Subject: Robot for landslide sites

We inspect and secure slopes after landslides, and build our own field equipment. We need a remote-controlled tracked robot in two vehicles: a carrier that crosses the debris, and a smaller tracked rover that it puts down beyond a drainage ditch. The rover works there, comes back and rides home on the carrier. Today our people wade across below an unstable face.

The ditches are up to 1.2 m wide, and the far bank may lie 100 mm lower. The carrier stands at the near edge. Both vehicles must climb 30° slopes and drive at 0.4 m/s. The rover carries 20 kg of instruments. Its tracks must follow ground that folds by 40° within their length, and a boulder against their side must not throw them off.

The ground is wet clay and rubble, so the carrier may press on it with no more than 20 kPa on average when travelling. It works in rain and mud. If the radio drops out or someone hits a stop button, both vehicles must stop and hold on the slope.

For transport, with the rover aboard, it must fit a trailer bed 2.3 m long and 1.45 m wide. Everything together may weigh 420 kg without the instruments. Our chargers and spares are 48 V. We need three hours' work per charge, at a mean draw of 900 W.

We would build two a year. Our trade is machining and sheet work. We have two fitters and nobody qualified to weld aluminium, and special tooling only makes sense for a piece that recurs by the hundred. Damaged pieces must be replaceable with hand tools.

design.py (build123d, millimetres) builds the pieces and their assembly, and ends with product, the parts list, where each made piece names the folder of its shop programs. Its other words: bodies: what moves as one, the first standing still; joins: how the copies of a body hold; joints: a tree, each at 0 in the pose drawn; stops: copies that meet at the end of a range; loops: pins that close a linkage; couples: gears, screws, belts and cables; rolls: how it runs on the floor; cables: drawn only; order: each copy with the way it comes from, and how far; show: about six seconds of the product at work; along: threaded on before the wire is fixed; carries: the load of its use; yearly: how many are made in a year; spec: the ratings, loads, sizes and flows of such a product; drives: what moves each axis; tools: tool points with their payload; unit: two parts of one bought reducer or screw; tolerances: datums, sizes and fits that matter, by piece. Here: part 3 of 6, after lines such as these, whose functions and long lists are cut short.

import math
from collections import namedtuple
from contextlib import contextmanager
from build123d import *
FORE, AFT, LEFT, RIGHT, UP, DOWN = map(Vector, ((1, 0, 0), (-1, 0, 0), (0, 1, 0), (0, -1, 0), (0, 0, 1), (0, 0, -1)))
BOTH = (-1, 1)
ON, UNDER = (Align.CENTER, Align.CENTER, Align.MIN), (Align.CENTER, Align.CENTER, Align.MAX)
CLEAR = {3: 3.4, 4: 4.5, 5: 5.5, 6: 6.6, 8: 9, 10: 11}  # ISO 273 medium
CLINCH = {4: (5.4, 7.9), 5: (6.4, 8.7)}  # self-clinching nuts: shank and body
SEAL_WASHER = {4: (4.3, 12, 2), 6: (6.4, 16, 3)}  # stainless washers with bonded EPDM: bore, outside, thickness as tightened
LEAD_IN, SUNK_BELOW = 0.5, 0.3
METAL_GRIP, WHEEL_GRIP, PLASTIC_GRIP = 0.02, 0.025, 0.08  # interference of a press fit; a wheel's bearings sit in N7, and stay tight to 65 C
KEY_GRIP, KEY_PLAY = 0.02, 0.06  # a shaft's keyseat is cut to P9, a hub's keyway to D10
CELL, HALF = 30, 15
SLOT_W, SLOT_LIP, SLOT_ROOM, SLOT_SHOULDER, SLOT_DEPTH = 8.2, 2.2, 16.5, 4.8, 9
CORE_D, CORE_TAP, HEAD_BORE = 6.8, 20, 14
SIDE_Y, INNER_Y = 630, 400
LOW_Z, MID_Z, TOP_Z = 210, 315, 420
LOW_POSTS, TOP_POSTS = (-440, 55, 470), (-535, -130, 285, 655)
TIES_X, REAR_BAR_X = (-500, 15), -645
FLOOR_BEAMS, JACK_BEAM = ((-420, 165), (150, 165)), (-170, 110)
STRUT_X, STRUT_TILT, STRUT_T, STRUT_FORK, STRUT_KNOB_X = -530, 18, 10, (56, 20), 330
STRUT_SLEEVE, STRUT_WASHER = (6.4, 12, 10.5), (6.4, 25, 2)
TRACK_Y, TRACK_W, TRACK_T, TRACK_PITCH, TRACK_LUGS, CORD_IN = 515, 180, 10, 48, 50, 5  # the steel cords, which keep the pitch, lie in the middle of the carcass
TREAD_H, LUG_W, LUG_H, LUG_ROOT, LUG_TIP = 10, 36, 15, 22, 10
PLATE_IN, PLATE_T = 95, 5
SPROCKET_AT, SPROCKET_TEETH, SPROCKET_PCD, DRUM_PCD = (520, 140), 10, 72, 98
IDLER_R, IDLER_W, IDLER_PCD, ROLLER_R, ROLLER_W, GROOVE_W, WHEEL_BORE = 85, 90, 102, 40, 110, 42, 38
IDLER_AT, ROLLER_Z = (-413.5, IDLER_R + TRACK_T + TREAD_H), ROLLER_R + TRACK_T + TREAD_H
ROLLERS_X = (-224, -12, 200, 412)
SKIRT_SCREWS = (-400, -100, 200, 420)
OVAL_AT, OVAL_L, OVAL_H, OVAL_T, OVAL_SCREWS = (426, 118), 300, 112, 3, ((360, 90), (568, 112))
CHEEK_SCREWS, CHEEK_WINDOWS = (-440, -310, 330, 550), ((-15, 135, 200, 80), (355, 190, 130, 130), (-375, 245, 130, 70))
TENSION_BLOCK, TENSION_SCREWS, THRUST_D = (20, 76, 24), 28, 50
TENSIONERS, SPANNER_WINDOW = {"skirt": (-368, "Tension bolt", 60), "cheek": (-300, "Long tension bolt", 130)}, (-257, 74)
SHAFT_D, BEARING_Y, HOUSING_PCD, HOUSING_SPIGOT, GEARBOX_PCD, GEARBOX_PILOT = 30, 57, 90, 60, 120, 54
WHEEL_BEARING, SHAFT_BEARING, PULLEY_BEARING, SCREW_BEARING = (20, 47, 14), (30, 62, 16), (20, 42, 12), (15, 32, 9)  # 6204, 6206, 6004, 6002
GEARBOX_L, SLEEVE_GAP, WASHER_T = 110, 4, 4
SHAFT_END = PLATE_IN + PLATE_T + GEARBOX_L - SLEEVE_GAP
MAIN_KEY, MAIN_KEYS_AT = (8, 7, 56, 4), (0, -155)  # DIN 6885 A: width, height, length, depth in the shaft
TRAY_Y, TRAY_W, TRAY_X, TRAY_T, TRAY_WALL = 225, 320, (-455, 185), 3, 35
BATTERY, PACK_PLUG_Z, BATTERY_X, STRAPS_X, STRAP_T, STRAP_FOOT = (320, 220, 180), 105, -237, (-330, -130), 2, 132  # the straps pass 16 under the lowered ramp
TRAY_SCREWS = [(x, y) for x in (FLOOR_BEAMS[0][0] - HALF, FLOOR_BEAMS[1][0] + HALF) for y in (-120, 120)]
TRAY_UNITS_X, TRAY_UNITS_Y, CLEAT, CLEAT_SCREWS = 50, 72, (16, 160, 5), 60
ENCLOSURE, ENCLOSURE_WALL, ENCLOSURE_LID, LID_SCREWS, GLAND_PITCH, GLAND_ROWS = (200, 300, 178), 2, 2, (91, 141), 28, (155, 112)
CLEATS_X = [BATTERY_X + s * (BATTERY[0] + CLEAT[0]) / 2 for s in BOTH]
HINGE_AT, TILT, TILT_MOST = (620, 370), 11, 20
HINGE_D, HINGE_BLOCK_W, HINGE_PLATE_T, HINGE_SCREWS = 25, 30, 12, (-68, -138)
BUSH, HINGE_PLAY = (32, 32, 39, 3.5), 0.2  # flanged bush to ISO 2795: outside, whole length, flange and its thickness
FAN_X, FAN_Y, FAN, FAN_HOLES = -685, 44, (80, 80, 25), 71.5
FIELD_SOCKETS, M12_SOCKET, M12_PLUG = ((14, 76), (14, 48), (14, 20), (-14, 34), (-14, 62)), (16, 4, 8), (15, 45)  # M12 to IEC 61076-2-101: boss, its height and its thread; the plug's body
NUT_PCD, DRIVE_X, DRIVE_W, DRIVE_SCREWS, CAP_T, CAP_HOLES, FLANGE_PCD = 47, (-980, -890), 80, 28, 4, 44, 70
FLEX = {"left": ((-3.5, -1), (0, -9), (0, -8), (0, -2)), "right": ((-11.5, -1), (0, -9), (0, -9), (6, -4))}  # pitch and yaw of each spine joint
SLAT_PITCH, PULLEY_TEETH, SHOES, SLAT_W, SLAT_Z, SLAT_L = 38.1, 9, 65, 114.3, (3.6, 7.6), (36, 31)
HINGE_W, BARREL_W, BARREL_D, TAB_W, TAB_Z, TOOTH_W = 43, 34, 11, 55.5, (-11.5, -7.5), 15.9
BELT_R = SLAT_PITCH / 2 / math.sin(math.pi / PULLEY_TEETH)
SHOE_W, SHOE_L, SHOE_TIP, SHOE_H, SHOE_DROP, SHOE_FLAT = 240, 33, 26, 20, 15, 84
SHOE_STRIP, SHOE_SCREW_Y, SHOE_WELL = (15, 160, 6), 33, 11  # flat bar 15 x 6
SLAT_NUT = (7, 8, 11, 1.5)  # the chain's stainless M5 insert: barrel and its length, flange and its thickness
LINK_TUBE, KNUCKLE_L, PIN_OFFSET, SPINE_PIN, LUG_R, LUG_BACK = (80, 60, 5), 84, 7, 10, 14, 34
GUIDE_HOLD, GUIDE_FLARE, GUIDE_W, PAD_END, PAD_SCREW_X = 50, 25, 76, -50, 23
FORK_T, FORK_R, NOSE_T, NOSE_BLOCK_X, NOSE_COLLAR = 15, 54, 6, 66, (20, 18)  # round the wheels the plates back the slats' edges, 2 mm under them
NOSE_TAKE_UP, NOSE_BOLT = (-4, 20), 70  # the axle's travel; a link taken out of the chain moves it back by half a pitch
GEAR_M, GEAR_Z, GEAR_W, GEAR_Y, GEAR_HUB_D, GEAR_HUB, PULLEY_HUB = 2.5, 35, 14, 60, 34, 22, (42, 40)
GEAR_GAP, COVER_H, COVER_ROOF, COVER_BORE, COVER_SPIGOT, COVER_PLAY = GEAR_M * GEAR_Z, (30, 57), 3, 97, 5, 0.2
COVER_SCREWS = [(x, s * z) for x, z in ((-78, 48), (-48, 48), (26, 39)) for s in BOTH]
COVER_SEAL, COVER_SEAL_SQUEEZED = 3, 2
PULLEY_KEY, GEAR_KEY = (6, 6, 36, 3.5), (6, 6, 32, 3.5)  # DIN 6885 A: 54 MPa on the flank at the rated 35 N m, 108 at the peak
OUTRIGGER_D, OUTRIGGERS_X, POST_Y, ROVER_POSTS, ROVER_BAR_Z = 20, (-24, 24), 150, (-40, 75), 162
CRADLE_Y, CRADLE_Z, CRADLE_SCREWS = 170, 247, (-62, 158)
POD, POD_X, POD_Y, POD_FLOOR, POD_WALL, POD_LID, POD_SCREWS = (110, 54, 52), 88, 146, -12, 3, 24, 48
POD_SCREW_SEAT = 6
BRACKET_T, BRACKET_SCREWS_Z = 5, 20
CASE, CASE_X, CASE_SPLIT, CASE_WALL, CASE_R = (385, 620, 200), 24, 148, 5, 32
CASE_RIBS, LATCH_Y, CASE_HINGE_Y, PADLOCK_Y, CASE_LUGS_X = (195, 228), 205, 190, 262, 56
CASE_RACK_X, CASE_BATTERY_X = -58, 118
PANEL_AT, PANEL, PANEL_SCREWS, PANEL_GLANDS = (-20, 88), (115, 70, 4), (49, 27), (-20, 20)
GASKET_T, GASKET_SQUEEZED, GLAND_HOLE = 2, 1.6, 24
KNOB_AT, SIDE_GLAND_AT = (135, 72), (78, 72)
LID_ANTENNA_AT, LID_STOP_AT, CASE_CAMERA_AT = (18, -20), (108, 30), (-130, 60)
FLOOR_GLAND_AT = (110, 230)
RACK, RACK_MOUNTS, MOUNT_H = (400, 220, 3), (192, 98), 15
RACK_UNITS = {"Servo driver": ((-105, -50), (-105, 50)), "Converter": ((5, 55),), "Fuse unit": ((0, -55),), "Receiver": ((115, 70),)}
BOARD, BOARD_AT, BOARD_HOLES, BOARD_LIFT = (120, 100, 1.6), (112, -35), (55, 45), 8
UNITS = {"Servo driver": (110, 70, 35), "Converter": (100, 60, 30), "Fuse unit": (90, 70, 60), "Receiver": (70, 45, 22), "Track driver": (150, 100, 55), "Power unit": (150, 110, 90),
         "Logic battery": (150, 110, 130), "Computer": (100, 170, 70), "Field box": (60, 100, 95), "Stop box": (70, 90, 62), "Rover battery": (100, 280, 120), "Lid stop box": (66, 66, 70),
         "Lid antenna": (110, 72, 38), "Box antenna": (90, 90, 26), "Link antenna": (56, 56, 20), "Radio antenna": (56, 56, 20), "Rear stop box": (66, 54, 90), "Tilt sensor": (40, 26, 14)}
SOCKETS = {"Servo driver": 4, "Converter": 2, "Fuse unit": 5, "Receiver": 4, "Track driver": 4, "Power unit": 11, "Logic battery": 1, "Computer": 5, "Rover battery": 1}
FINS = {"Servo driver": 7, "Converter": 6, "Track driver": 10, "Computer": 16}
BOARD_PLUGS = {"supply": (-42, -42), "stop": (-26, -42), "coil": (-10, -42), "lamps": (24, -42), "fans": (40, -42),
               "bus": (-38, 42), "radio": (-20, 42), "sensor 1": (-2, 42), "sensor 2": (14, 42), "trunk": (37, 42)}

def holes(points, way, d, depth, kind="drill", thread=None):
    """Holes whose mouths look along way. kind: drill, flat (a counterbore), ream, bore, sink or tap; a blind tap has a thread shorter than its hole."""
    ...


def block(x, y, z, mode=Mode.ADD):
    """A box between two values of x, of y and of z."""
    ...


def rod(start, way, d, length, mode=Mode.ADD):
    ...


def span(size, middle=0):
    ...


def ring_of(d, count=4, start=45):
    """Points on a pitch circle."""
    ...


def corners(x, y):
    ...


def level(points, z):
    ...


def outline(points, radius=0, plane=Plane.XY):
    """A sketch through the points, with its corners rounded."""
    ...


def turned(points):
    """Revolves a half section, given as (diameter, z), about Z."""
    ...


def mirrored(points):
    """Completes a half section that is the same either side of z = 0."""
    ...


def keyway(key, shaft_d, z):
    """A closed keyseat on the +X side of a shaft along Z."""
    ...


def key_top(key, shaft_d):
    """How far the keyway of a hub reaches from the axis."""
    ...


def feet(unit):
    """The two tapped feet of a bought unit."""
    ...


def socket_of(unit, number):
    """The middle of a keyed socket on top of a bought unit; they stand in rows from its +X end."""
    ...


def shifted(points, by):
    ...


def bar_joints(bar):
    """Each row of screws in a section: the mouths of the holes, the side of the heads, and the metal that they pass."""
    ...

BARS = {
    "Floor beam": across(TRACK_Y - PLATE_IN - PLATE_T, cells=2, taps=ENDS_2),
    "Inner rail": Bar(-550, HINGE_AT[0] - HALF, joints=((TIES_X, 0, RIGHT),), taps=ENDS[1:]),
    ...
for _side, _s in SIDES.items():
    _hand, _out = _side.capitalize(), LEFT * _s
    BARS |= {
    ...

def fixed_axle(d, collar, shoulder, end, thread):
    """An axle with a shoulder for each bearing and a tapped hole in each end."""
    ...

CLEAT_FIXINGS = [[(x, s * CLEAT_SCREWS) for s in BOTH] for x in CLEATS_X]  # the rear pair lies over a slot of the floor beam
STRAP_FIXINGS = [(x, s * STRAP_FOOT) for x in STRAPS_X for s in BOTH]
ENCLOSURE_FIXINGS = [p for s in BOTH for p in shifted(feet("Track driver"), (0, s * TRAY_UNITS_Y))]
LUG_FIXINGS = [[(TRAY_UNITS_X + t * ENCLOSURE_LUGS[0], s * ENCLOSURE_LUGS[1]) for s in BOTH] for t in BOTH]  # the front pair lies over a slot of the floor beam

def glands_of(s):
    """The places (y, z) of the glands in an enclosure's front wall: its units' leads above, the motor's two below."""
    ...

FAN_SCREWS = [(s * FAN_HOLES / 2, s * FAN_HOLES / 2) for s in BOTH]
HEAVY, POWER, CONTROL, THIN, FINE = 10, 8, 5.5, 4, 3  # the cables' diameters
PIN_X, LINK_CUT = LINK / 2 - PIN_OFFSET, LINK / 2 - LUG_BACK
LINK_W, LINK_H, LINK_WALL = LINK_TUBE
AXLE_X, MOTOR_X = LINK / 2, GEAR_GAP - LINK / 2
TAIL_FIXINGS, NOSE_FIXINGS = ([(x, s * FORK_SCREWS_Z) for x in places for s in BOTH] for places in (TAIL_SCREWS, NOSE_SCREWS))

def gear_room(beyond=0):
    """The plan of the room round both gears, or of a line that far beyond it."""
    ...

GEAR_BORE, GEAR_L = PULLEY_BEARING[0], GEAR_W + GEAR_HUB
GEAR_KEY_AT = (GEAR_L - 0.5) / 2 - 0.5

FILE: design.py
GEAR_BACKLASH = 0.15


def make_spur_gear():
    pitch = GEAR_M * GEAR_Z / 2
    base, tip, root = pitch * math.cos(math.radians(20)), pitch + GEAR_M, pitch - 1.25 * GEAR_M
    involute = lambda r: math.tan(a := math.acos(min(base / r, 1))) - a
    half = lambda r: (math.pi * GEAR_M / 2 - GEAR_BACKLASH) / (2 * pitch) + involute(pitch) - involute(r)
    at = lambda r, a: (r * math.cos(a), r * math.sin(a))
    radii, step = [base + (tip - base) * f for f in (0, 0.15, 0.4, 0.7, 1)], math.tau / GEAR_Z
    with BuildPart() as piece:
        with BuildSketch():
            with BuildLine():
                for middle in (k * step for k in range(GEAR_Z)):
                    for s in BOTH:
                        Line(at(root, middle + s * half(base)), at(base, middle + s * half(base)))
                        Spline([at(r, middle + s * half(r)) for r in radii])
                    ThreePointArc(*[at(tip, middle + s * half(tip)) for s in (-1, 0, 1)])
                    ThreePointArc(at(root, middle + half(base)), at(root, middle + step / 2), at(root, middle + step - half(base)))
            make_face()
        extrude(amount=GEAR_W)
        rod((0, 0, GEAR_W), UP, GEAR_HUB_D, GEAR_HUB)
        holes([(0, 0, 0)], DOWN, GEAR_BORE + 0.02, GEAR_L, "ream")
        block((0, key_top(GEAR_KEY, GEAR_BORE)), span(GEAR_KEY[0] + KEY_PLAY), (0, GEAR_L), Mode.SUBTRACT)
    return piece.part


def make_gear_cover():
    """Low over the teeth, where the shoes' ends pass, and high over the hubs. It fits over the plate's spigot, and its rim sits hard on the plate, with the seal in a rebate inside it."""
    steps = list(zip((FORK_R, GEAR_HUB_D / 2 + 2 + COVER_ROOF), COVER_H))
    with BuildPart() as piece:
        for r, height in steps:
            with BuildSketch(), Locations((GEAR_GAP / 2 - AXLE_X, 0)):
                SlotCenterToCenter(GEAR_GAP, 2 * r)
            extrude(amount=height)
            fillet(piece.edges().group_by(Axis.Z)[-1], 2)
        with BuildSketch(), Locations(*shifted(COVER_SCREWS[-2:], (-10, 0))):
            SlotCenterToCenter(20, 12)
        extrude(amount=COVER_H[0])
        extrude(gear_room(), COVER_H[0] - COVER_ROOF, mode=Mode.SUBTRACT)
        extrude(gear_room(COVER_SEAL - COVER_PLAY), COVER_SEAL_SQUEEZED, mode=Mode.SUBTRACT)
        with BuildSketch(), Locations((GEAR_GAP / 2 - AXLE_X, 0)):
            SlotCenterToCenter(GEAR_GAP, 2 * (steps[1][0] - COVER_ROOF))
        extrude(amount=COVER_H[1] - COVER_ROOF, mode=Mode.SUBTRACT)
        holes(level(COVER_SCREWS, COVER_H[0]), UP, CLEAR[4], COVER_H[0])
    return piece.part


def make_cover_seal():
    """An endless ring of closed-cell nitrile sponge round the gear plate's spigot."""
    with BuildPart() as piece:
        extrude(gear_room(COVER_SEAL - COVER_PLAY), COVER_SEAL)
        extrude(gear_room(-COVER_PLAY), COVER_SEAL, mode=Mode.SUBTRACT)
    return piece.part


SERVO_L, SERVO_NECK, SLIDE_SHAFT = 160, 25, 14


def make_servo_body(tapped):
    """A 60 mm brushless motor with planetary gearbox, brake and encoder; 50 mm spigot, flange on z = 0, tapped or with through holes."""
    with BuildPart() as piece:
        with BuildSketch():
            RectangleRounded(60, 60, 8)
        extrude(amount=-10)
        rod((0, 0, 0), DOWN, 59, SERVO_L - 30)
        rod((0, 0, 0), DOWN, 54, SERVO_L)
        rod((0, 0, 0), UP, 49.95, 3)
        holes([(0, 0, 3)], UP, SERVO_NECK + 0.1, 33)
        holes(level(ring_of(FLANGE_PCD), 0), UP, 5 if tapped else CLEAR[5], 10)
    return piece.part


SERVO_GEAR = GEAR_Y - LINK_W / 2
SERVO_TIP = SERVO_GEAR + GEAR_L - 0.5


def make_servo_output():
    with BuildPart() as piece:
        turned([(0, -29.9), (SERVO_NECK, -29.9), (SERVO_NECK, SERVO_GEAR), (GEAR_BORE, SERVO_GEAR), (GEAR_BORE, SERVO_TIP), (0, SERVO_TIP)])
        holes([(0, 0, SERVO_TIP)], UP, 6, 13, "tap")
        keyway(GEAR_KEY, GEAR_BORE, SERVO_GEAR + GEAR_KEY_AT)
    return piece.part


def make_slide_output():
    with BuildPart() as piece:
        turned([(0, -29.9), (SERVO_NECK, -29.9), (SERVO_NECK, 10), (SLIDE_SHAFT, 10), (SLIDE_SHAFT, 30), (0, 30)])
    return piece.part


def make_nose_plate():
    """Its round end is centred on the axle's rearmost place, so that the chain clears it over the whole take-up."""
    rear, front = (AXLE_X + way for way in NOSE_TAKE_UP)
    with BuildPart() as piece:
        with BuildSketch():
            add(outline([(x, s * FORK_R) for s in BOTH for x in (-GUIDE_HOLD, rear)[::s]]))
            with Locations((rear, 0)):
                Circle(FORK_R)
            with Locations(((rear + front) / 2, 0)):
                SlotCenterToCenter(front - rear, CLEAR[8], mode=Mode.SUBTRACT)
        extrude(amount=NOSE_T)
        fillet(piece.edges().filter_by(Axis.Z).group_by(Axis.X)[0], 6)
        holes(level(NOSE_FIXINGS, NOSE_T), UP, CLEAR[5], NOSE_T)
        holes([(NOSE_BLOCK_X, s * TENSION_SCREWS, NOSE_T) for s in BOTH], UP, CLEAR[6], NOSE_T)
    return piece.part


NOSE_W = LINK_W - 4


def make_nose_wheel():
    """Its rim runs between the cheeks of the chain's hinges, under their barrels."""
    (_, outer, wide), d, rim, end = PULLEY_BEARING, 2 * BELT_R - BARREL_D - 0.4, BARREL_W / 2 - 1, NOSE_W / 2
    seat = outer - WHEEL_GRIP
    with BuildPart() as piece:
        turned(mirrored([(d, rim - 2), (d - 4, rim), (52, rim), (52, end - 1), (50, end), (seat + 1, end), (seat, end - 0.5), (seat, end - wide), (35, end - wide)]))
    return piece.part


def make_nose_spacer():
    t = (LINK_W - NOSE_W) / 2
    with BuildPart() as piece:
        Cylinder(13, t, align=ON)
        holes([(0, 0, t)], UP, PULLEY_BEARING[0] + 0.3, t)
    return piece.part


def make_nose_axle():
    return fixed_axle(PULLEY_BEARING[0], 25, NOSE_W / 2 - PULLEY_BEARING[2], LINK_W / 2, 8)


def make_nose_collar():
    """Lies under the axle's screw, where the tension bolt pushes."""
    d, length = NOSE_COLLAR
    with BuildPart() as piece:
        turned([(8.4, 0), (d - 1, 0), (d, 0.5), (d, length - 0.5), (d - 1, length), (8.4, length)])
    return piece.part


def outrigger(start, end):
    """A bar that is pressed through both walls of a link, with a tapped hole in each free end."""
    press, free, wall = OUTRIGGER_D + 0.04, OUTRIGGER_D - 0.4, LINK_W / 2
    near = [(0, start), (free - 1, start), (free, start + 0.5), (free, -wall - 2), (press, -wall)] if start < -wall - 2 else [(0, start), (press - 1, start), (press, start + 0.5)]
    with BuildPart() as piece:
        turned([*near, (press, wall), (free, wall + 2), (free, end - 0.5), (free - 1, end), (0, end)])
        for z in (start, end):
            if abs(z) > wall + 2:
                holes([(0, 0, z)], UP * math.copysign(1, z), 8, 25, "tap", CORE_TAP)
    return piece.part


def make_outrigger():
    return outrigger(HALF - POST_Y, POST_Y - HALF)


def make_pod_bar():
    return outrigger(-LINK_W / 2 - 1, POD_Y)

def make_pod_bracket():
    """Carries the pod ahead of the link's middle, and high enough to pass over the deck's crown plate."""
    rear, step, front, top = OUTRIGGERS_X[0] + POD_FLOOR, POD_X - POD[0] / 2, POD_X + POD[0] / 2, POD_FLOOR + BRACKET_SCREWS_Z + 14
    with BuildPart() as piece:
        extrude(outline([(rear, POD_FLOOR), (front, POD_FLOOR), (front, top), (step, top), (step - 30, -POD_FLOOR), (rear, -POD_FLOOR)], 10), BRACKET_T)
        holes([(x, 0, BRACKET_T) for x in OUTRIGGERS_X], UP, CLEAR[8], BRACKET_T)
        holes([(POD_X + s * POD_SCREWS, POD_FLOOR + BRACKET_SCREWS_Z, BRACKET_T) for s in BOTH], UP, 4, BRACKET_T)
    return piece.part


def pod_plan(height):
    with BuildSketch() as plan:
        RectangleRounded(POD[0], POD[1], 4)
    extrude(plan.sketch, height)


def make_pod_housing():
    height = POD[2] - POD_LID
    with BuildPart() as piece:
        pod_plan(height)
        block(span(2 * POD_SCREWS - 14), span(POD[1] - 2 * POD_WALL), (POD_WALL, height), Mode.SUBTRACT)
        holes([(s * POD_SCREWS, 0, height) for s in BOTH], UP, 2.6, 10)
        holes([(s * POD_SCREWS, -POD[1] / 2, BRACKET_SCREWS_Z) for s in BOTH], RIGHT, 2.6, 11)
        holes(level(feet("Tilt sensor"), 0), DOWN, CLEAR[4], POD_WALL)
        holes([(-30, 0, 0)], DOWN, 3, POD_WALL)  # drain
    return piece.part


def make_pod_cap():
    with BuildPart() as piece:
        pod_plan(POD_LID)
        fillet(piece.edges().group_by(Axis.Z)[-1], 1.5)
        block(span(2 * POD_SCREWS - 14), span(POD[1] - 2 * POD_WALL), (0, POD_LID - POD_WALL), Mode.SUBTRACT)
        holes([(s * POD_SCREWS, 0, POD_LID) for s in BOTH], UP, 3.9, POD_LID)
        holes([(s * POD_SCREWS, 0, POD_LID) for s in BOTH], UP, 8, POD_LID - POD_SCREW_SEAT, "flat")
        holes([(0, 0, POD_LID)], UP, 7, POD_LID)
    return piece.part


# ---- Rover: belts and shoes
def spine(side):
    """The places of one track's five links and four knuckles, about its second link."""
    bend = lambda pitch, yaw: (Pos(PIN_X) * Rot(0, pitch, 0) * Pos(PIN_OFFSET), Pos(PIN_OFFSET) * Rot(0, 0, yaw) * Pos(PIN_X))
    pitch, yaw = bend(*FLEX[side][0])
    links, knuckles = [(pitch * yaw).inverse()], []
    for angles in FLEX[side]:
        pitch, yaw = bend(*angles)
        knuckles.append(links[-1] * pitch)
        links.append(knuckles[-1] * yaw)
    return links, knuckles


def belt_stations(side):
    """A plane on the pin line in the middle of each slat: x along the belt, z outward. The belt lies straight in each guide, and sweeps round each joint."""
    links, steps = spine(side)[0], 12
    spot = lambda place, *p: (place * Pos(*p)).position
    top, bottom, straight = [], [], GUIDE_HOLD + 20
    for run, z in ((top, BELT_R), (bottom, -BELT_R)):
        for a, b in zip(links, links[1:]):
            curves = [Edge.make_bezier(spot(a, straight, y, z), spot(a, straight + 24, y, z), spot(b, -straight - 24, y, z), spot(b, -straight, y, z)) for y in (0, 1)]
            run += [[curve @ (k / steps) for curve in curves] for k in range(steps + 1)]
    wrap = lambda link, s, angles: [[spot(link, s * (AXLE_X + BELT_R * math.cos(a)), y, s * BELT_R * math.sin(a)) for y in (0, 1)] for a in map(math.radians, angles)]
    line = wrap(links[0], -1, range(0, -91, -1)) + top + wrap(links[-1], 1, range(90, -91, -1)) + bottom[::-1] + wrap(links[0], -1, range(90, -1, -1))
    chord = SLAT_PITCH * PULLEY_TEETH / (math.tau * BELT_R)  # round a wheel, each slat cuts across its arc
    lengths = [length * (chord if length < 1 else 1) for length in ((b[0] - a[0]).length for a, b in zip(line, line[1:]))]
    pins, k, passed = [], 0, 0
    for s in (sum(lengths) * n / SHOES for n in range(SHOES)):
        while passed + lengths[k] < s:
            passed, k = passed + lengths[k], k + 1
        pins.append([a + (b - a) * ((s - passed) / lengths[k]) for a, b in zip(line[k], line[k + 1])])
    return [Plane((a + b) / 2, x_dir=b - a, z_dir=(b - a).cross(p + q - a - b)) for (a, p), (b, q) in zip(pins, pins[1:] + pins[:1])]


def slats_on(side, link):
    """The slats of a belt that lie on one link, by their numbers; the first leaves the back of the sprocket."""
    links = spine(side)[0]
    return {n: station for n, station in enumerate(belt_stations(side)) if link == 1 + min(range(5), key=lambda k: (links[k].position - station.origin).length)}


SHOE_SCREWS = [(0, s * SHOE_SCREW_Y) for s in BOTH]
SLAT_NUT_MOUTHS, SLAT_NUT_THREAD = level(SHOE_SCREWS, SLAT_Z[0] + SLAT_NUT[1]), SLAT_NUT[1] + SLAT_NUT[3]


def make_slat():
    """One link of the chain: the slat, the barrel round its front pin, and two cheeks with the eyes of its rear pin and the tabs. It comes with two stainless
    sleeve nuts, pressed in from below up to their flanges; they reach on into the shoe's strip, and take the pull off its screws."""
    (middle, tip), pin, r = SLAT_L, SLAT_PITCH / 2, BARREL_D / 2
    with BuildPart() as piece:
        with BuildSketch(Plane.XY.offset(SLAT_Z[0])):
            add(outline([(s * x, s * y) for s in BOTH for x, y in ((tip / 2, -SLAT_W / 2), (middle / 2, 0), (tip / 2, SLAT_W / 2))]))
            with Locations((-pin, 0)):
                Rectangle(BARREL_D + 3, BARREL_W, mode=Mode.SUBTRACT)
            with Locations(*[(pin, s * (HINGE_W + BARREL_W) / 4) for s in BOTH]):
                Rectangle(BARREL_D + 3, (HINGE_W - BARREL_W) / 2 + 2, mode=Mode.SUBTRACT)
        extrude(amount=SLAT_Z[1] - SLAT_Z[0])
        for s in BOTH:
            with BuildSketch(Plane.XZ.offset(-s * BARREL_W / 2)):
                add(outline([(-8, TAB_Z[0]), (8, TAB_Z[0]), (8, SLAT_Z[0]), (-pin, SLAT_Z[0]), (-pin, -3), (-8, TAB_Z[1])]))
                with Locations((-pin, 0)):
                    Circle(r)
            extrude(amount=(HINGE_W - BARREL_W) / 2, dir=LEFT * s)
            block(span(16), (s * HINGE_W / 2, s * TAB_W / 2), TAB_Z)
        rod((pin, 1.5 - BARREL_W / 2, 0), LEFT, BARREL_D, BARREL_W - 3)
        for point in level(SHOE_SCREWS, SLAT_Z[0]):
            rod(point, UP, *SLAT_NUT[:2])
            rod(point, DOWN, *SLAT_NUT[2:])
        holes(SLAT_NUT_MOUTHS, UP, 5, SLAT_NUT_THREAD, "tap")
    return piece.part


def make_belt_stretch(side, link):
    """As much of the endless chain as bends with one link."""
    slat, stations = make_slat(), slats_on(side, link)
    with BuildPart() as piece:
        with Locations(*stations.values()):
            add(slat)
        with Locations(*[station for n, station in stations.items() if (n - 1) % SHOES in stations]), Locations((-SLAT_PITCH / 2, 0, 0)):
            Cylinder(3, HINGE_W - 2, rotation=(90, 0, 0))
    return piece.part


def make_shoe_strip():
    """The shoe's backbone: it takes the pull from the rubber to the slat's nuts, and a stone's load to the guide."""
    with BuildPart() as piece:
        block(span(SHOE_STRIP[0]), span(SHOE_STRIP[1]), (0, SHOE_STRIP[2]))
        holes(level(SHOE_SCREWS, SHOE_STRIP[2]), UP, SLAT_NUT[0] + 0.2, SHOE_STRIP[2])
    return piece.part


def grouser():
    """An arched bar whose ends hang over the spine; it lies on its slat on z = 0."""
    y = SHOE_W / 2
    with BuildPart() as piece:
        with BuildSketch(Plane.YZ) as arch:
            with BuildLine():
                ThreePointArc((-y, 3), (0, SHOE_H), (y, 3))
                Polyline((y, 3), (y, -SHOE_DROP), (y - 18, -SHOE_DROP), (SHOE_FLAT, 0), (-SHOE_FLAT, 0), (18 - y, -SHOE_DROP), (-y, -SHOE_DROP), (-y, 3))
            make_face()
            fillet(arch.vertices().group_by(Axis.Y)[-1], 6)
        extrude(amount=SHOE_L / 2, both=True)
        extrude(outline([(s * x, s * v) for s in BOTH for x, v in ((SHOE_TIP / 2, -y), (SHOE_L / 2, -y / 2), (SHOE_L / 2, y / 2), (SHOE_TIP / 2, y))]), SHOE_H, both=True, mode=Mode.INTERSECT)
        extrude(outline([(s * x, z) for s in BOTH for x, z in [(SHOE_L / 2, -SHOE_DROP), (SHOE_L / 2, 6), (SHOE_TIP / 2, SHOE_H)][::s]], plane=Plane.XZ), y, both=True, mode=Mode.INTERSECT)
    return piece.part


def make_shoe():
    """A rubber grouser, vulcanised on to its strip; the screws bear on metal only."""
    rubber = grouser()
    with BuildPart() as piece:
        add(rubber)
        block(span(SHOE_STRIP[0]), span(SHOE_STRIP[1]), (0, SHOE_STRIP[2]), Mode.SUBTRACT)
        holes(level(SHOE_SCREWS, SHOE_H), UP, SHOE_WELL, SHOE_H)
    return piece.part


# ---- Rover: case
CASE_L, CASE_W = CASE[0] - 14, CASE[1] - 14
CASE_HINGE = (-CASE[0] / 2 - 7, CASE_SPLIT)
CASE_FLOOR_SCREWS = [(x - CASE_X, s * CRADLE_Y) for x in CRADLE_SCREWS for s in BOTH]
LID_UNITS = {"Lid antenna": LID_ANTENNA_AT, "Lid stop box": LID_STOP_AT}
PANEL_FIXINGS = shifted(corners(*PANEL_SCREWS), PANEL_AT)


def case_shell(low, high):
    with BuildSketch(Plane.XY.offset(low)) as plan:
        RectangleRounded(CASE_L, CASE_W, CASE_R)
    return extrude(plan.sketch, high - low)


def case_rim(low):
    with BuildSketch(Plane.XY.offset(low)) as plan:
        RectangleRounded(CASE[0], CASE[1], CASE_R + 7)
        with Locations(*[(CASE[0] / 2 + 2, s * PADLOCK_Y) for s in BOTH]):
            Circle(13)
            Circle(4.5, mode=Mode.SUBTRACT)
    extrude(plan.sketch, 10)


def case_room(low, high, closed):
    with BuildPart(mode=Mode.PRIVATE) as room:
        with BuildSketch(Plane.XY.offset(low)):
            RectangleRounded(CASE_L - 2 * CASE_WALL, CASE_W - 2 * CASE_WALL, CASE_R - CASE_WALL)
        extrude(amount=high - low)
        fillet(room.edges().group_by(Axis.Z)[closed], 12)
    add(room.part, mode=Mode.SUBTRACT)


def make_case_base():
    front, wall = CASE_L / 2, -CASE_W / 2
    with BuildPart() as piece:
        case_shell(0, CASE_SPLIT)
        fillet(piece.edges().group_by(Axis.Z)[0], 14)
        case_rim(CASE_SPLIT - 10)
        for y in [s * (LATCH_Y + t * 30) for s in BOTH for t in BOTH] + [-95, 95]:
            extrude(outline([(front - 2, 16), (front + 5, 16), (front + 18, 105), (front + 18, CASE_SPLIT), (front - 2, CASE_SPLIT)], plane=Plane.XZ.offset(-y)), 3.5, both=True)
        with BuildSketch(Plane.YZ.offset(front + 2)), Locations((0, 88)):
            RectangleRounded(183, 76, 16)
            with Locations((0, 24)):
                RectangleRounded(143, 76, 8, mode=Mode.SUBTRACT)
        extrude(amount=15)
        rod((front - 2, -100 - CASE_R, 70), FORE, 26, 9)
        for x, s in corners(CASE_LUGS_X, 1):
            extrude(outline([(s * (wall - y), CASE_SPLIT - z) for y, z in ((-2, 24), (4, 24), (12, 10), (12, 0), (-2, 0))], plane=Plane.YZ.offset(x)), 6, both=True)
        for y in (s * (CASE_HINGE_Y + t * 26) for s in BOTH for t in BOTH):
            rod((CASE_HINGE[0], y - 12, CASE_SPLIT), LEFT, 13, 24)
            block((CASE_HINGE[0], -front + 1), span(24, y), (CASE_SPLIT - 16, CASE_SPLIT - 0.5))
        case_room(CASE_WALL, CASE_SPLIT, 0)
        holes([(CASE_HINGE[0], CASE_W / 2, CASE_SPLIT)], LEFT, 5, CASE_W)
        holes(level(CASE_FLOOR_SCREWS, 0), DOWN, CLEAR[6], CASE_WALL)
        holes([(*FLOOR_GLAND_AT, 0)], DOWN, 16, CASE_WALL)
        holes(level([(CASE_RACK_X + y, x) for x, y in corners(*RACK_MOUNTS)] + shifted(feet("Rover battery"), (CASE_BATTERY_X, 0)), 0), DOWN, CLEAR[4], CASE_WALL)
        holes([(x, wall, z) for x, z in PANEL_FIXINGS], RIGHT, CLEAR[4], CASE_WALL)
        holes([(PANEL_AT[0] + x, wall, PANEL_AT[1]) for x in PANEL_GLANDS], RIGHT, GLAND_HOLE, CASE_WALL)
        holes([(KNOB_AT[0], wall, KNOB_AT[1])], RIGHT, 22, CASE_WALL)
        holes([(SIDE_GLAND_AT[0], wall, SIDE_GLAND_AT[1])], RIGHT, 16, CASE_WALL)
    return piece.part


def make_case_lid():
    front, top = CASE_L / 2, CASE[2]
    with BuildPart() as piece:
        case_shell(CASE_SPLIT, top)
        fillet(piece.edges().group_by(Axis.Z)[-1], 17)
        case_rim(CASE_SPLIT)
        for y in (s * y for s in BOTH for y in CASE_RIBS):
            extrude(outline([(-front - 5, CASE_SPLIT + 5), (front + 5, CASE_SPLIT + 5), (front + 5, top - 10), (front - 10, top + 4), (10 - front, top + 4), (-front - 5, top - 10)], plane=Plane.XZ.offset(-y)), 5, both=True)
        for s in BOTH:
            rod((CASE_HINGE[0], s * CASE_HINGE_Y - 13.5, CASE_SPLIT), LEFT, 13, 27)
            block((CASE_HINGE[0], -front + 1), span(27, s * CASE_HINGE_Y), (CASE_SPLIT + 0.5, CASE_SPLIT + 16))
            edge, catch = CASE[0] / 2, CASE_SPLIT - 10
            extrude(outline([(edge - 2, CASE_SPLIT + 2), (edge + 0.3, CASE_SPLIT + 2), (edge + 0.3, catch), (edge - 0.5, catch), (edge + 4, catch - 26), (edge + 9, catch - 26), (edge + 4, catch), (edge + 4, CASE_SPLIT + 22), (edge - 2, CASE_SPLIT + 22)],
                            plane=Plane.XZ.offset(-s * LATCH_Y)), 24, both=True)
        case_room(CASE_SPLIT, top - CASE_WALL, -1)
        holes([(CASE_HINGE[0], CASE_W / 2, CASE_SPLIT)], LEFT, 5.1, CASE_W)
        holes(level([p for unit, at in LID_UNITS.items() for p in shifted(feet(unit), at)] + [CASE_CAMERA_AT], top), UP, CLEAR[4], CASE_WALL)
        holes(level([*LID_UNITS.values(), (CASE_CAMERA_AT[0], CASE_CAMERA_AT[1] + 11)], top), UP, 9, CASE_WALL)
    return piece.part


def make_connector_panel():
    with BuildPart() as piece:
        with BuildSketch():
            RectangleRounded(PANEL[0], PANEL[1], 5)
        extrude(amount=PANEL[2])
        holes(level(corners(*PANEL_SCREWS), PANEL[2]), UP, CLEAR[4], PANEL[2])
        holes([(x, 0, PANEL[2]) for x in PANEL_GLANDS], UP, 16, PANEL[2], "tap")
    return piece.part


def make_panel_gasket():
    with BuildPart() as piece:
        with BuildSketch():
            RectangleRounded(PANEL[0], PANEL[1], 5)
        extrude(amount=GASKET_T)
        holes(level(corners(*PANEL_SCREWS), GASKET_T), UP, CLEAR[4], GASKET_T)
        holes([(x, 0, GASKET_T) for x in PANEL_GLANDS], UP, GLAND_HOLE, GASKET_T)
    return piece.part


# ---- Electrics
BOARD_FIXINGS = shifted(corners(*BOARD_HOLES), BOARD_AT)


def make_rack_plate():
    with BuildPart() as piece:
        with BuildSketch():
            RectangleRounded(RACK[0], RACK[1], 6)
        extrude(amount=RACK[2])
        holes(level(corners(*RACK_MOUNTS), RACK[2]), UP, CLEAR[4], RACK[2])
        holes(level([p for unit, places in RACK_UNITS.items() for at in places for p in shifted(feet(unit), at)], RACK[2]), UP, CLEAR[4], RACK[2])
        holes(level(BOARD_FIXINGS, RACK[2]), UP, 3, RACK[2], "tap")
        holes([(y, CASE_RACK_X - x, RACK[2]) for x, y in CASE_FLOOR_SCREWS[:2]], UP, SEAL_WASHER[6][1] + 2, RACK[2])
    return piece.part


TRUNK_PEG, TRUNK_PEG_AT = 1.45, (-9.4, 3.4)  # JST VH, 5 ways: the peg that sets the socket the right way round


def make_control_board():
    with BuildPart() as piece:
        with BuildSketch():
            Rectangle(BOARD[0], BOARD[1])
        extrude(amount=BOARD[2])
        holes(level(corners(*BOARD_HOLES), BOARD[2]), UP, 3.2, BOARD[2])
        holes(level(shifted([TRUNK_PEG_AT], BOARD_PLUGS["trunk"]), BOARD[2]), UP, TRUNK_PEG, BOARD[2])
    return piece.part


def boxed_unit(unit, edge=3):
    """A bought unit on two tapped feet, with cooling fins and keyed sockets on top."""
    length, width, height = UNITS[unit]
    with BuildPart() as piece:
        with BuildSketch():
            RectangleRounded(length, width, min(edge * 1.5, width / 2 - 1))
        extrude(amount=height)
        fillet(piece.edges().group_by(Axis.Z)[-1], edge)
        if unit in FINS:
            with Locations((-22, 0, height)), GridLocations(0, 9, 1, FINS[unit]):
                Box(length - 44, 4, 8, align=UNDER, mode=Mode.SUBTRACT)
        for x, y, floor in (socket_of(unit, k) for k in range(SOCKETS.get(unit, 0))):
            block(span(14, x), span(16, y), (height, floor + 5))
            extrude(outline(shifted([(-5.5, -6), (3.5, -6), (5.5, -4), (5.5, 6), (-5.5, 6)], (x, y)), plane=Plane.XY.offset(floor)), 5, mode=Mode.SUBTRACT)
        holes(level(feet(unit), 0), DOWN, 4, 9, "tap")
    return piece.part


FIELD_MOUTHS = [Vector(x, UNITS["Field box"][1] / 2 + M12_SOCKET[1], z) for x, z in FIELD_SOCKETS]


def make_field_box():
    """Its sockets look to the left, where a hand reaches them under the shelf."""
    d, height, thread = M12_SOCKET
    with BuildPart() as piece:
        add(boxed_unit("Field box", edge=4))
        for mouth in FIELD_MOUTHS:
            rod(mouth, RIGHT, d, height)
        holes(FIELD_MOUTHS, LEFT, 12, thread, "tap")
    return piece.part


def make_field_plug():
    d, length = M12_PLUG
    with BuildPart() as piece:
        turned([(0, -M12_SOCKET[2] + 1), (12, -M12_SOCKET[2] + 1), (12, 0), (d, 0), (d, 12), (d - 3, 12), (d - 3, length - 12), (THIN + 3, length), (0, length)])
    return piece.part


def make_battery():
    with BuildPart() as piece:
        Box(*BATTERY, align=ON)
        fillet(piece.edges().filter_by(Axis.X), 5)
        block((BATTERY[0] / 2, BATTERY[0] / 2 + 14), span(38), span(18, PACK_PLUG_Z))
    return piece.part


def make_stop_button():
    with BuildPart() as piece:
        turned([(0, 0), (28, 0), (28, 6), (20, 6), (20, 12), (40, 12), (40, 18), (30, 24), (0, 26)])
    return piece.part


def make_beacon():
    with BuildPart() as piece:
        Cylinder(22, 120, align=ON)
        fillet(piece.edges().sort_by(Axis.Z)[-1], 14)
        holes([(0, 0, 0)], DOWN, 4, 9, "tap")
    return piece.part


def make_fan():
    with BuildPart() as piece:
        with BuildSketch():
            RectangleRounded(FAN[0], FAN[1], 4)
            Circle(FAN[0] / 2 - 3, mode=Mode.SUBTRACT)
            Circle(17)
            with PolarLocations(26, 7):
                Rectangle(28, 13, rotation=25)
        extrude(amount=-FAN[2])
        holes(level(FAN_SCREWS, 0), UP, 4, FAN[2], "tap")
    return piece.part


def make_camera(thread):
    """A small camera that looks along X, with one tapped hole in its foot."""
    with BuildPart() as piece:
        Box(36, 36, 30, align=ON)
        fillet(piece.edges().filter_by(Axis.X), 4)
        rod((18, 0, 16), FORE, 22, 14)
        holes([(32, 0, 16)], FORE, 16, 2)
        holes([(0, 0, 0)], DOWN, thread, 9, "tap")
    return piece.part


def make_mast_camera():
    with BuildPart() as piece:
        add(make_camera(4))
        rod((0, 0, 0), UP, 8, 10)
        rod((0, 0, 0), DOWN, 6, 7)
    return piece.part


def make_main_switch():
    """A rotary isolator for a 22 mm hole, with its face on z = 0."""
    with BuildPart() as piece:
        turned([(0, -20), (22, -20), (22, 0), (46, 0), (46, 6), (38, 6), (36, 16), (0, 16)])
        block(span(10), span(36), (16, 28))
    return piece.part


def make_isolator():
    """A battery isolator with a lever, on one screw through its foot."""
    with BuildPart() as piece:
        Box(56, 30, 44, align=ON)
        fillet(piece.edges().filter_by(Axis.Y).group_by(Axis.Z)[-1], 8)
        block((28, 48), span(30), (0, 4))
        rod((-28, 0, 30), AFT, 16, 62)
        holes([(39, 0, 4)], UP, CLEAR[6], 4)
    return piece.part


# ---- Standard parts
CAP_HEAD, BUTTON_HEAD = {3: 5.5, 4: 7, 5: 8.5, 6: 10, 8: 13, 10: 16}, {3: 5.7, 4: 7.6, 5: 9.5, 6: 10.5, 8: 14, 10: 17.5}


def screw(d, length, head, socket):
    """A screw under its head's half section; the socket is (across flats, top, depth)."""
    with BuildPart() as piece:
        turned([(0, -length), (d - 1, -length), (d, 0.5 - length), *head])
        if socket:
            with BuildSketch(Plane.XY.offset(socket[1])):
                RegularPolygon(socket[0] / 2, 6, major_radius=False)
            extrude(amount=-socket[2], mode=Mode.SUBTRACT)
    return piece.part


def make_cap_screw(d, length):
    return screw(d, length, [(d, 0), (CAP_HEAD[d], 0), (CAP_HEAD[d], 0.9 * d), (CAP_HEAD[d] - 0.16 * d, d), (0, d)], (0.8 * d, d, 0.55 * d))


def make_button_screw(d, length):
    return screw(d, length, [(d, 0), (BUTTON_HEAD[d], 0), (BUTTON_HEAD[d], 0.1 * d), (0.8 * BUTTON_HEAD[d], 0.36 * d), (0.85 * d, 0.55 * d), (0, 0.55 * d)], (0.62 * d, 0.55 * d, 0.35 * d))


def make_sunk_screw(d, length):
    return screw(d, length, [(d, -0.62 * d), (2.24 * d, 0), (0, 0)], (0.6 * d, 0, 0.4 * d))


def make_tapping_screw(d, length):
    return screw(d, length, [(d, 0), (6.6, 0), (6.6, 1.7), (4.5, 2.9), (0, 2.9)], (2, 2.9, 1.5))


def hexagon(flats, low, high):
    with BuildSketch(Plane.XY.offset(low)) as plan:
        RegularPolygon(flats / 2, 6, major_radius=False)
    extrude(plan.sketch, high - low)


def make_tension_bolt(length):
    with BuildPart() as piece:
        hexagon(13, 0, 5.3)
        rod((0, 0, 0), DOWN, 8, length)
    return piece.part


def make_nut(d, flats, height):
    with BuildPart() as piece:
        hexagon(flats, 0, height)
        holes([(0, 0, height)], UP, d, height)
    return piece.part


def make_ring(bore, d, height):
    with BuildPart() as piece:
        turned([(bore, 0), (d, 0), (d, height), (bore, height)])
    return piece.part


def make_bearing_ring(bearing, outer):
    bore, d, wide = bearing
    between = bore + 0.32 * (d - bore)
    return make_ring(between + 0.6, d, wide) if outer else make_ring(bore, between, wide)


def make_hammer_nut(d):
    """Drops into a slot and turns a quarter under its lips; z = 0 is the section's face, the slot runs along X."""
    with BuildPart() as piece:
        turned([(d, -0.6), (7.9, -0.6), (7.9, -SLOT_LIP), (15.6, -SLOT_LIP), (15.6, -4.6), (10.6, -7.2), (d, -7.2)])
        Box(7.9, 16, 16, mode=Mode.INTERSECT)
    return piece.part


def make_clinch_nut(d):
    shank, body = CLINCH[d]
    with BuildPart() as piece:
        turned([(d, -0.9), (shank, -0.9), (shank, 0), (body, 0), (body, 2), (d, 2)])
    return piece.part


def make_end_cap():
    with BuildPart() as piece:
        Box(CELL, CELL, 3, align=ON)
        fillet(piece.edges().filter_by(Axis.Z), 2)
        rod((0, 0, 0), DOWN, CORE_D + PLASTIC_GRIP, 6)
    return piece.part


def make_key(key):
    """Lies in its keyseat: x = 0 is the seat's floor."""
    width, height, length, _ = key
    with BuildPart() as piece:
        with BuildSketch(Plane((0, 0, 0), x_dir=UP, z_dir=FORE)):
            SlotOverall(length, width)
        extrude(amount=height)
    return piece.part


def make_dowel(d, length):
    with BuildPart() as piece:
        turned([(0, 0), (d - 1, 0), (d, 1), (d, length - 1), (d - 1, length), (0, length)])
    return piece.part


def make_hinge_bush():
    d, length, flange, t = BUSH
    with BuildPart() as piece:
        turned([(HINGE_D, t - length), (d, t - length), (d, 0), (flange, 0), (flange, t), (HINGE_D, t)])
    return piece.part


def make_e_clip(groove, d, t):
    with BuildPart() as piece:
        turned([(groove, 0), (d, 0), (d, t), (groove, t)])
        block((0, d), span(0.84 * groove), (0, t), Mode.SUBTRACT)
    return piece.part


def make_coupling():
    with BuildPart() as piece:
        turned([(12, 0), (32, 0), (32, -47), (SLIDE_SHAFT, -47), (SLIDE_SHAFT, -22), (12, -22)])
    return piece.part


def make_rubber_mount():
    with BuildPart() as piece:
        Cylinder(8, MOUNT_H, align=ON)
        rod((0, 0, MOUNT_H), UP, 4, 9)
        holes([(0, 0, 0)], DOWN, 4, 7, "tap")
    return piece.part


def make_spacer(d, flats, height, stud):
    with BuildPart() as piece:
        hexagon(flats, 0, height)
        rod((0, 0, 0), DOWN, d, stud)
        holes([(0, 0, height)], UP, d, 6, "tap")
    return piece.part


def make_grommet(hole, t):
    with BuildPart() as piece:
        turned([(hole - 6, -2), (hole - 1, -2), (hole + 1.6, 0), (hole, 0), (hole, t), (hole + 6, t), (hole + 6, t + 2), (hole - 6, t + 2)])
    return piece.part


def make_gland():
    with BuildPart() as piece:
        turned([(10, -8), (16, -8), (16, 0), (15.2, 0), (15.2, 5.5), (21.2, 5.5), (21.2, 19), (15.2, 25), (10, 25)])
        hexagon(19, 0, 3.5)
        holes([(0, 0, 25)], UP, 10, 33)
    return piece.part


def make_buffer():
    with BuildPart() as piece:
        Cone(10.1, 12, 10, align=UNDER)
    return piece.part


def make_pin(d, length):
    with BuildPart() as piece:
        Cylinder(d / 2, length, align=ON)
    return piece.part


# ---- Putting it together: each call places copies and notes their step in the order of assembly
Site = namedtuple("Site", "body frame")
COPIES, JOINS, STEPS, JOINTS, WHEELS, SHOE_AT = {}, [], [[]], [], {}, {}
ORIGIN = [(0, 0, 0)]
OFF_RAMP = {"tilt": -TILT, "rover travel": 1500}  # once the rover has left the ramp, the ramp can be drawn in and the rover's tracks bend freely


def spot(site, point=(0, 0, 0)):
    return [round(v, 3) for v in (site.frame * Pos(Vector(point))).position]


def heading(site, way):
    return [round(v, 6) for v in (site.frame * Pos(way)).position - site.frame.position]


def within(site, point=(0, 0, 0), z=UP, x=FORE, body=None):
    return Site(body or site.body, site.frame * Plane(point, x_dir=x if abs(x.dot(z)) < 0.5 else UP, z_dir=z).location)


def copies(piece, site, points=ORIGIN, z=UP, x=FORE):
    places = COPIES.setdefault(piece, [])
    places += [within(site, point, z, x) for point in points]
    return [f"{piece}-{k + 1}" for k in range(len(places) - len(points), len(places))]


def step(names, site, way, travel, **how):
    STEPS[-1].append({"put": names, **(how if "in_place" in how or not STEPS[-1] else {"from": heading(site, way), "travel": travel, **how})})
    return names


def put(piece, site, points=ORIGIN, z=UP, x=FORE, way=None, travel=80, **how):
    """Copies at the points with their own Z and X along z and x; they come from the side way, which is z unless given."""
    return step(copies(piece, site, points, z, x), site, way or z, travel, **how)


@contextmanager
def aside(name, site, way, travel=200):
    """What is put inside this block is built on the bench and goes in as one."""
    STEPS.append([])
    yield
    steps = STEPS.pop()
    STEPS[-1].append({"group": name, "steps": steps})
    step([f"@{name}"], site, way, travel)


def join(names, other, kind):
    JOINS.extend([name, other, kind] for name in names)


def joint(name, kind, on, moves, site, way, point=(0, 0, 0), **more):
    JOINTS.append({"name": name, "type": kind, "on": on, "moves": moves, "at": spot(site, point), "axis": heading(site, way), **more})


def screws(kind, d, length, site, points, way, sunk=0):
    return put(f"{kind} screw M{d}x{length}", site, points, way, travel=length + sunk + 2)


def slot_nuts(site, points, way, along, d=6):
    for point in points:
        put(f"Hammer nut M{d}", site, [point], way, along, travel=10, turn={"at": spot(site, point), "axis": heading(site, way), "angle": 90})


def clinch_nuts(d, sheet, site, points):
    """Nuts that are pressed into the underside of a sheet."""
    join(put(f"Clinch nut M{d}", site, points, DOWN, travel=6), sheet, "press")


def sealed_screws(d, length, site, points, way):
    put(f"Sealing washer M{d}", site, points, way, travel=10)
    screws("Button", d, length, site, [Vector(p) + way * SEAL_WASHER[d][2] for p in points], way)


def bolted(piece, site, at, points, way, along, t, z=UP, x=FORE, travel=80, nuts=()):
    """A piece, t thick, is screwed to the slots at the points: hammer nuts, the piece with any M4 nuts of its own, its screws."""
    slot_nuts(site, points, way, along)
    if nuts:
        with aside(piece.lower(), site, way, travel):
            names = put(piece, site, [at], z, x)
            clinch_nuts(4, names[0], site, nuts)
    else:
        names = put(piece, site, [at], z, x, way, travel)
    slot_screws(site, points, way, t)
    return names


def slot_screws(site, points, way, t):
    screws("Button" if t < 6 else "Cap", 6, min(n for n in (10, 12, 16, 20, 30) if n - t >= 7), site, [Vector(p) + way * t for p in points], way)


def section(piece, site, point, x=FORE, z=UP, way=UP, travel=80):
    """Places a section, and returns what draws it tight: call it with the sides whose screws go in, or with none for all; at picks places along it."""
    put(piece, site, [point], z, x, way, travel)
    place = COPIES[piece][-1]

    def tighten(*sides, at=None):
        for side in sides or (UP, DOWN, LEFT, RIGHT):
            found = [(mouth - head * SLOT_DEPTH, through) for mouths, head, through in bar_joints(BARS[piece]) if head == side for mouth in mouths if not at or mouth.X in at]
            if found:
                screws("Cap", 8, found[0][1] + 5, place, [p for p, _ in found], side)

    return tighten


def end_caps(piece):
    bar, place, name = BARS[piece], COPIES[piece][-1], f"{piece}-{len(COPIES[piece])}"
    for x, way in ((bar.start, AFT), (bar.end, FORE)):
        join(put("End cap", place, [(x, 0, 0)], way, travel=10), name, "press")


def unit(name, site, at, floor, z=0, piece=None):
    """A bought unit on a floor of that thickness, screwed from below."""
    names = put(piece or name, site, [(*at, z)])
    screws("Button", 4, 8 if floor < 3 else 10 if floor < 5 else 12, site, level(shifted(feet(name), at), z - floor), DOWN)
    return names


def bearing(name, size, site, z, way, inner, outer, seat=None):
    """A ball bearing from z outward along way, between two bodies. Its inner ring slides on and is clamped; its outer ring is pressed into seat, if one is named."""
    rings = [copies(f"{name} {ring} ring", site._replace(body=body), [(0, 0, z)], way)[0] for ring, body in (("inner", inner), ("outer", outer))]
    step(rings, site, way, size[2] + 40)
    if seat:
        join(rings[1:], seat, "press")
    return rings


def wheel(name, kind, axle, bearings, size, width, site):
    """A wheel on two bearings and a fixed axle, along the site's Z."""
    hub = WHEELS[name] = put(kind, site._replace(body=name))[0]
    put(axle, site, travel=200)
    for s in BOTH:
        bearing(bearings, size, site, s * (width / 2 - size[2]), UP * s, site.body, name, hub)
    joint(name, "hinge", site.body, name, site, UP * heading(site, UP)[1] / abs(heading(site, UP)[1]))


def key(name, size, shaft_d, site, z, shaft):
    """A key comes along its shaft, and is pressed down into the seat."""
    names = copies(name, site, [(shaft_d / 2 - size[3], 0, z)])
    STEPS[-1].append({"put": names, "path": [heading(site, FORE * (size[3] + 1)), heading(site, UP * math.copysign(size[2] + 10, z))]})
    join(names, shaft, "press")


def tensioner(place, bolt, head, t):
    """A block on a plate t thick, whose bolt pushes an axle along -X; the bolt's head stands that far from the block's middle."""
    with aside(f"tensioner {len(COPIES.get('Tension block', ())) + 1}", place, UP, 30):
        put(bolt, place, [(head, 0, TENSION_BLOCK[2] / 2)], FORE, LEFT)
        put("Lock nut", place, [(TENSION_BLOCK[0] / 2, 0, TENSION_BLOCK[2] / 2)], FORE, LEFT, way=AFT, travel=130)
        put("Tension block", place, way=AFT, travel=130)
    screws("Button", 6, 16, place, [(0, u * TENSION_SCREWS, -t) for u in BOTH], DOWN)


def idler_tensioner(site, plate, s):
    x, bolt, length = TENSIONERS[plate]
    tensioner(within(site, (x, s * PLATE_IN, IDLER_AT[1]), RIGHT * s), bolt, IDLER_AT[0] + THRUST_D / 2 + length - x, PLATE_T)


def housing(site, s):
    place = within(site, (SPROCKET_AT[0], s * PLATE_IN, SPROCKET_AT[1]), RIGHT * s)
    seat = put("Bearing housing", place)[0]
    screws("Sunk", 6, 16, place, level(ring_of(HOUSING_PCD, start=0), SUNK_BELOW - PLATE_T), DOWN)
    return seat


def end_bolt(site, z, way):
    put("End washer", site, [(0, 0, z)], way, travel=30)
    screws("Button", 10, 20, site, [Vector(0, 0, z) + way * WASHER_T], way)

def build_crawler(side, s):
    site, out, outer = within(CARRIER, (0, s * TRACK_Y, 0)), LEFT * s, PLATE_IN + PLATE_T
    plate = lambda piece, near, far, way: put(piece, site, [(0, max(near, far), 0)], RIGHT, way=way)
    plate(f"{side.capitalize()} cheek plate", -s * PLATE_IN, -s * outer, out)
    screws("Cap", 8, 20, site, [(x + t * HALF, -s * PLATE_IN, z) for x, z in (*FLOOR_BEAMS, JACK_BEAM) for t in BOTH], out)
    fixings = [(x, -s * outer, MID_Z) for x in CHEEK_SCREWS]
    with aside(f"{side} inner rail", site, UP):
        inner_rail = section("Inner rail", CARRIER, (0, s * INNER_Y, MID_Z), z=UP * s)
        slot_nuts(site, fixings, out, FORE)
    slot_screws(site, fixings, out, PLATE_T)

    axis = within(site, (SPROCKET_AT[0], 0, SPROCKET_AT[1]), out)
    shaft = axis._replace(body=f"{side} sprocket")
    inner_housing, outer_rings = housing(site, -s), {}
    step(copies("Main gearmotor", axis, [(0, 0, -outer)]) + copies("Main gearmotor output", shaft, [(0, 0, -outer)]), axis, DOWN, 60)
    screws("Cap", 8, 16, axis, level(ring_of(GEARBOX_PCD), -PLATE_IN), UP)
    idler_tensioner(site, "cheek", -s)
    with aside(f"{side} sprocket shaft", axis, UP, 320):
        journal = put("Sprocket shaft", shaft)[0]
        key("Main key", MAIN_KEY, SHAFT_D, shaft, MAIN_KEYS_AT[0], journal)
        put("Sprocket", shaft, travel=120)
        for t in BOTH:
            put("Sprocket drum", shaft, [(0, 0, t * LUG_W / 2)], UP * t, travel=220)
            outer_rings[t] = bearing("Shaft bearing", SHAFT_BEARING, axis, t * BEARING_Y, UP * t, shaft.body, axis.body)[1:]
            STEPS[-1][-1]["travel"] = 170
        end_bolt(shaft, BEARING_Y + SHAFT_BEARING[2], UP)
        put("Shaft spacer", shaft, [(0, 0, -BEARING_Y - SHAFT_BEARING[2])], DOWN, travel=150)
        key("Main key", MAIN_KEY, SHAFT_D, shaft, MAIN_KEYS_AT[1], journal)
    end_bolt(shaft, -SHAFT_END, DOWN)
    join(outer_rings[-1], inner_housing, "glue")
    joint(shaft.body, "hinge", "carrier", shaft.body, axis, UP * s)

    for k, x in enumerate(ROLLERS_X, 1):
        with aside(f"{side} roller {k}", site, out):
            roller = within(site, (x, 0, ROLLER_Z), out)
            wheel(f"{side} roller {k}", "Road roller", "Roller axle", "Wheel bearing", WHEEL_BEARING, ROLLER_W, roller)
            for t in BOTH:
                put("Roller spacer", roller, [(0, 0, t * ROLLER_W / 2)], UP * t, travel=30)
    idler = within(site, (IDLER_AT[0], 0, IDLER_AT[1]), out)
    with aside(f"{side} idler", site, out):
        wheel(f"{side} idler", "Idler wheel", "Idler axle", "Wheel bearing", WHEEL_BEARING, IDLER_W, idler)
        for t in BOTH:
            put("Idler spacer", idler, [(0, 0, t * PLATE_IN)], DOWN * t, way=UP * t)

    def axle_screws(t):
        screws("Button", 10, 25, site, [(x, t * s * outer, ROLLER_Z) for x in ROLLERS_X], out * t)
        put("Axle collar", idler, [(0, 0, t * outer)], DOWN * t, way=UP * t, travel=20)
        screws("Button", 10, 30, idler, [(0, 0, t * (outer + WASHER_T))], UP * t)

    axle_screws(-1)
    put("Main track", site, z=RIGHT, in_place="wound")  # endless: it is slipped on from the side with the idler slack
    with aside(f"{side} skirt", site, out):
        plate(f"{side.capitalize()} skirt plate", s * PLATE_IN, s * outer, out)
        join(outer_rings[1], housing(site, s), "glue")
        idler_tensioner(site, "skirt", s)
        fixings = [(x, s * outer, LOW_Z) for x in SKIRT_SCREWS]
        with aside(f"{side} low rail", site, out):
            low_rail = section(f"{side.capitalize()} low rail", CARRIER, (0, s * SIDE_Y, LOW_Z))
            put("Cage post", CARRIER, [(x, s * SIDE_Y, LOW_Z + HALF) for x in LOW_POSTS], AFT, UP, way=UP)
            low_rail(DOWN)
            slot_nuts(site, fixings, -out, FORE)
        screws("Sunk", 6, 12, site, [Vector(p) - out * (PLATE_T - SUNK_BELOW) for p in fixings], -out)
    axle_screws(1)
    plate("Oval cover", s * outer, s * (outer + OVAL_T), out)
    screws("Button", 5, 8, site, [(x, s * (outer + OVAL_T), z) for x, z in OVAL_SCREWS], out)
    put("Cage tie", CARRIER, [(x, s * (INNER_Y + HALF), MID_Z) for x in TIES_X], x=out, way=UP)
    inner_rail()
    return low_rail


def build_tray(side, s):
    tray = within(CARRIER, (0, s * TRAY_Y, FLOOR_BEAMS[0][1] + HALF))
    slot_nuts(tray, level(TRAY_SCREWS, 0), UP, LEFT)
    slot_nuts(tray, level(CLEAT_FIXINGS[0] + LUG_FIXINGS[1], 0), UP, LEFT, 5)
    with aside(f"{side} tray", tray, UP, 300):
        clinch_nuts(5, put("Battery tray", tray)[0], tray, level(CLEAT_FIXINGS[1] + STRAP_FIXINGS + LUG_FIXINGS[0], 0))
    slot_screws(tray, level(TRAY_SCREWS, 0), UP, TRAY_T)
    box = within(tray, (TRAY_UNITS_X, 0, TRAY_T))
    with aside(f"{side} enclosure", box, UP, 300):
        put(f"{side.capitalize()} enclosure", box)
        for name, t in (("Track driver", s), ("Power unit" if s > 0 else "Logic battery", -s)):
            put(name, box, [(0, t * TRAY_UNITS_Y, ENCLOSURE_WALL)], x=AFT, travel=190)
        sealed_screws(4, 10, box, level(ENCLOSURE_FIXINGS, 0), DOWN)
    for length, points in zip((8, 12), LUG_FIXINGS):
        screws("Button", 5, length, tray, level(points, TRAY_T + ENCLOSURE_WALL), UP)
    put("Cable gland", box, [(ENCLOSURE[0] / 2, y, z) for y, z in glands_of(s)], FORE, travel=12)
    nuts = copies("Gland nut", box, [(ENCLOSURE[0] / 2 - ENCLOSURE_WALL, y, z) for y, z in glands_of(s)], AFT)
    STEPS[-1].append({"put": nuts, "path": [list(AFT * 22), list(UP * ENCLOSURE[2])]})
    put("Enclosure lid", box, [(0, 0, ENCLOSURE[2])], travel=20)
    screws("Button", 4, 10, box, level(corners(*LID_SCREWS), ENCLOSURE[2] + ENCLOSURE_LID), UP)
    put("Battery cleat", tray, [(x, 0, TRAY_T) for x in CLEATS_X])
    for length, points in zip((16, 10), CLEAT_FIXINGS):
        screws("Button", 5, length, tray, level(points, TRAY_T + CLEAT[2]), UP)
    pack = put("Battery", tray, [(BATTERY_X, 0, TRAY_T)], travel=200)[0]
    join(put("Battery pad", tray, [(x, 0, TRAY_T) for x in STRAPS_X], travel=185), pack, "glue")
    put("Battery strap", tray, [(x, 0, TRAY_T) for x in STRAPS_X], travel=205)
    screws("Button", 5, 8, tray, level(STRAP_FIXINGS, TRAY_T + STRAP_T), UP)


def build_strut():
    rail, knob = within(CARRIER, (STRUT_X, INNER_Y - HALF, MID_Z), RIGHT), (STRUT_KNOB_X, 0)
    slot_nuts(rail, level([(0, 0), knob], 0), UP, FORE)
    put("Strut sleeve", rail, travel=20)
    put("Service strut", rail, travel=20)
    put("Strut washer", rail, [(0, 0, STRUT_SLEEVE[2])], travel=20)
    screws("Button", 6, 20, rail, [(0, 0, STRUT_SLEEVE[2] + STRUT_WASHER[2])], UP)
    put("Strut knob", rail, [(*knob, STRUT_T)], travel=19)
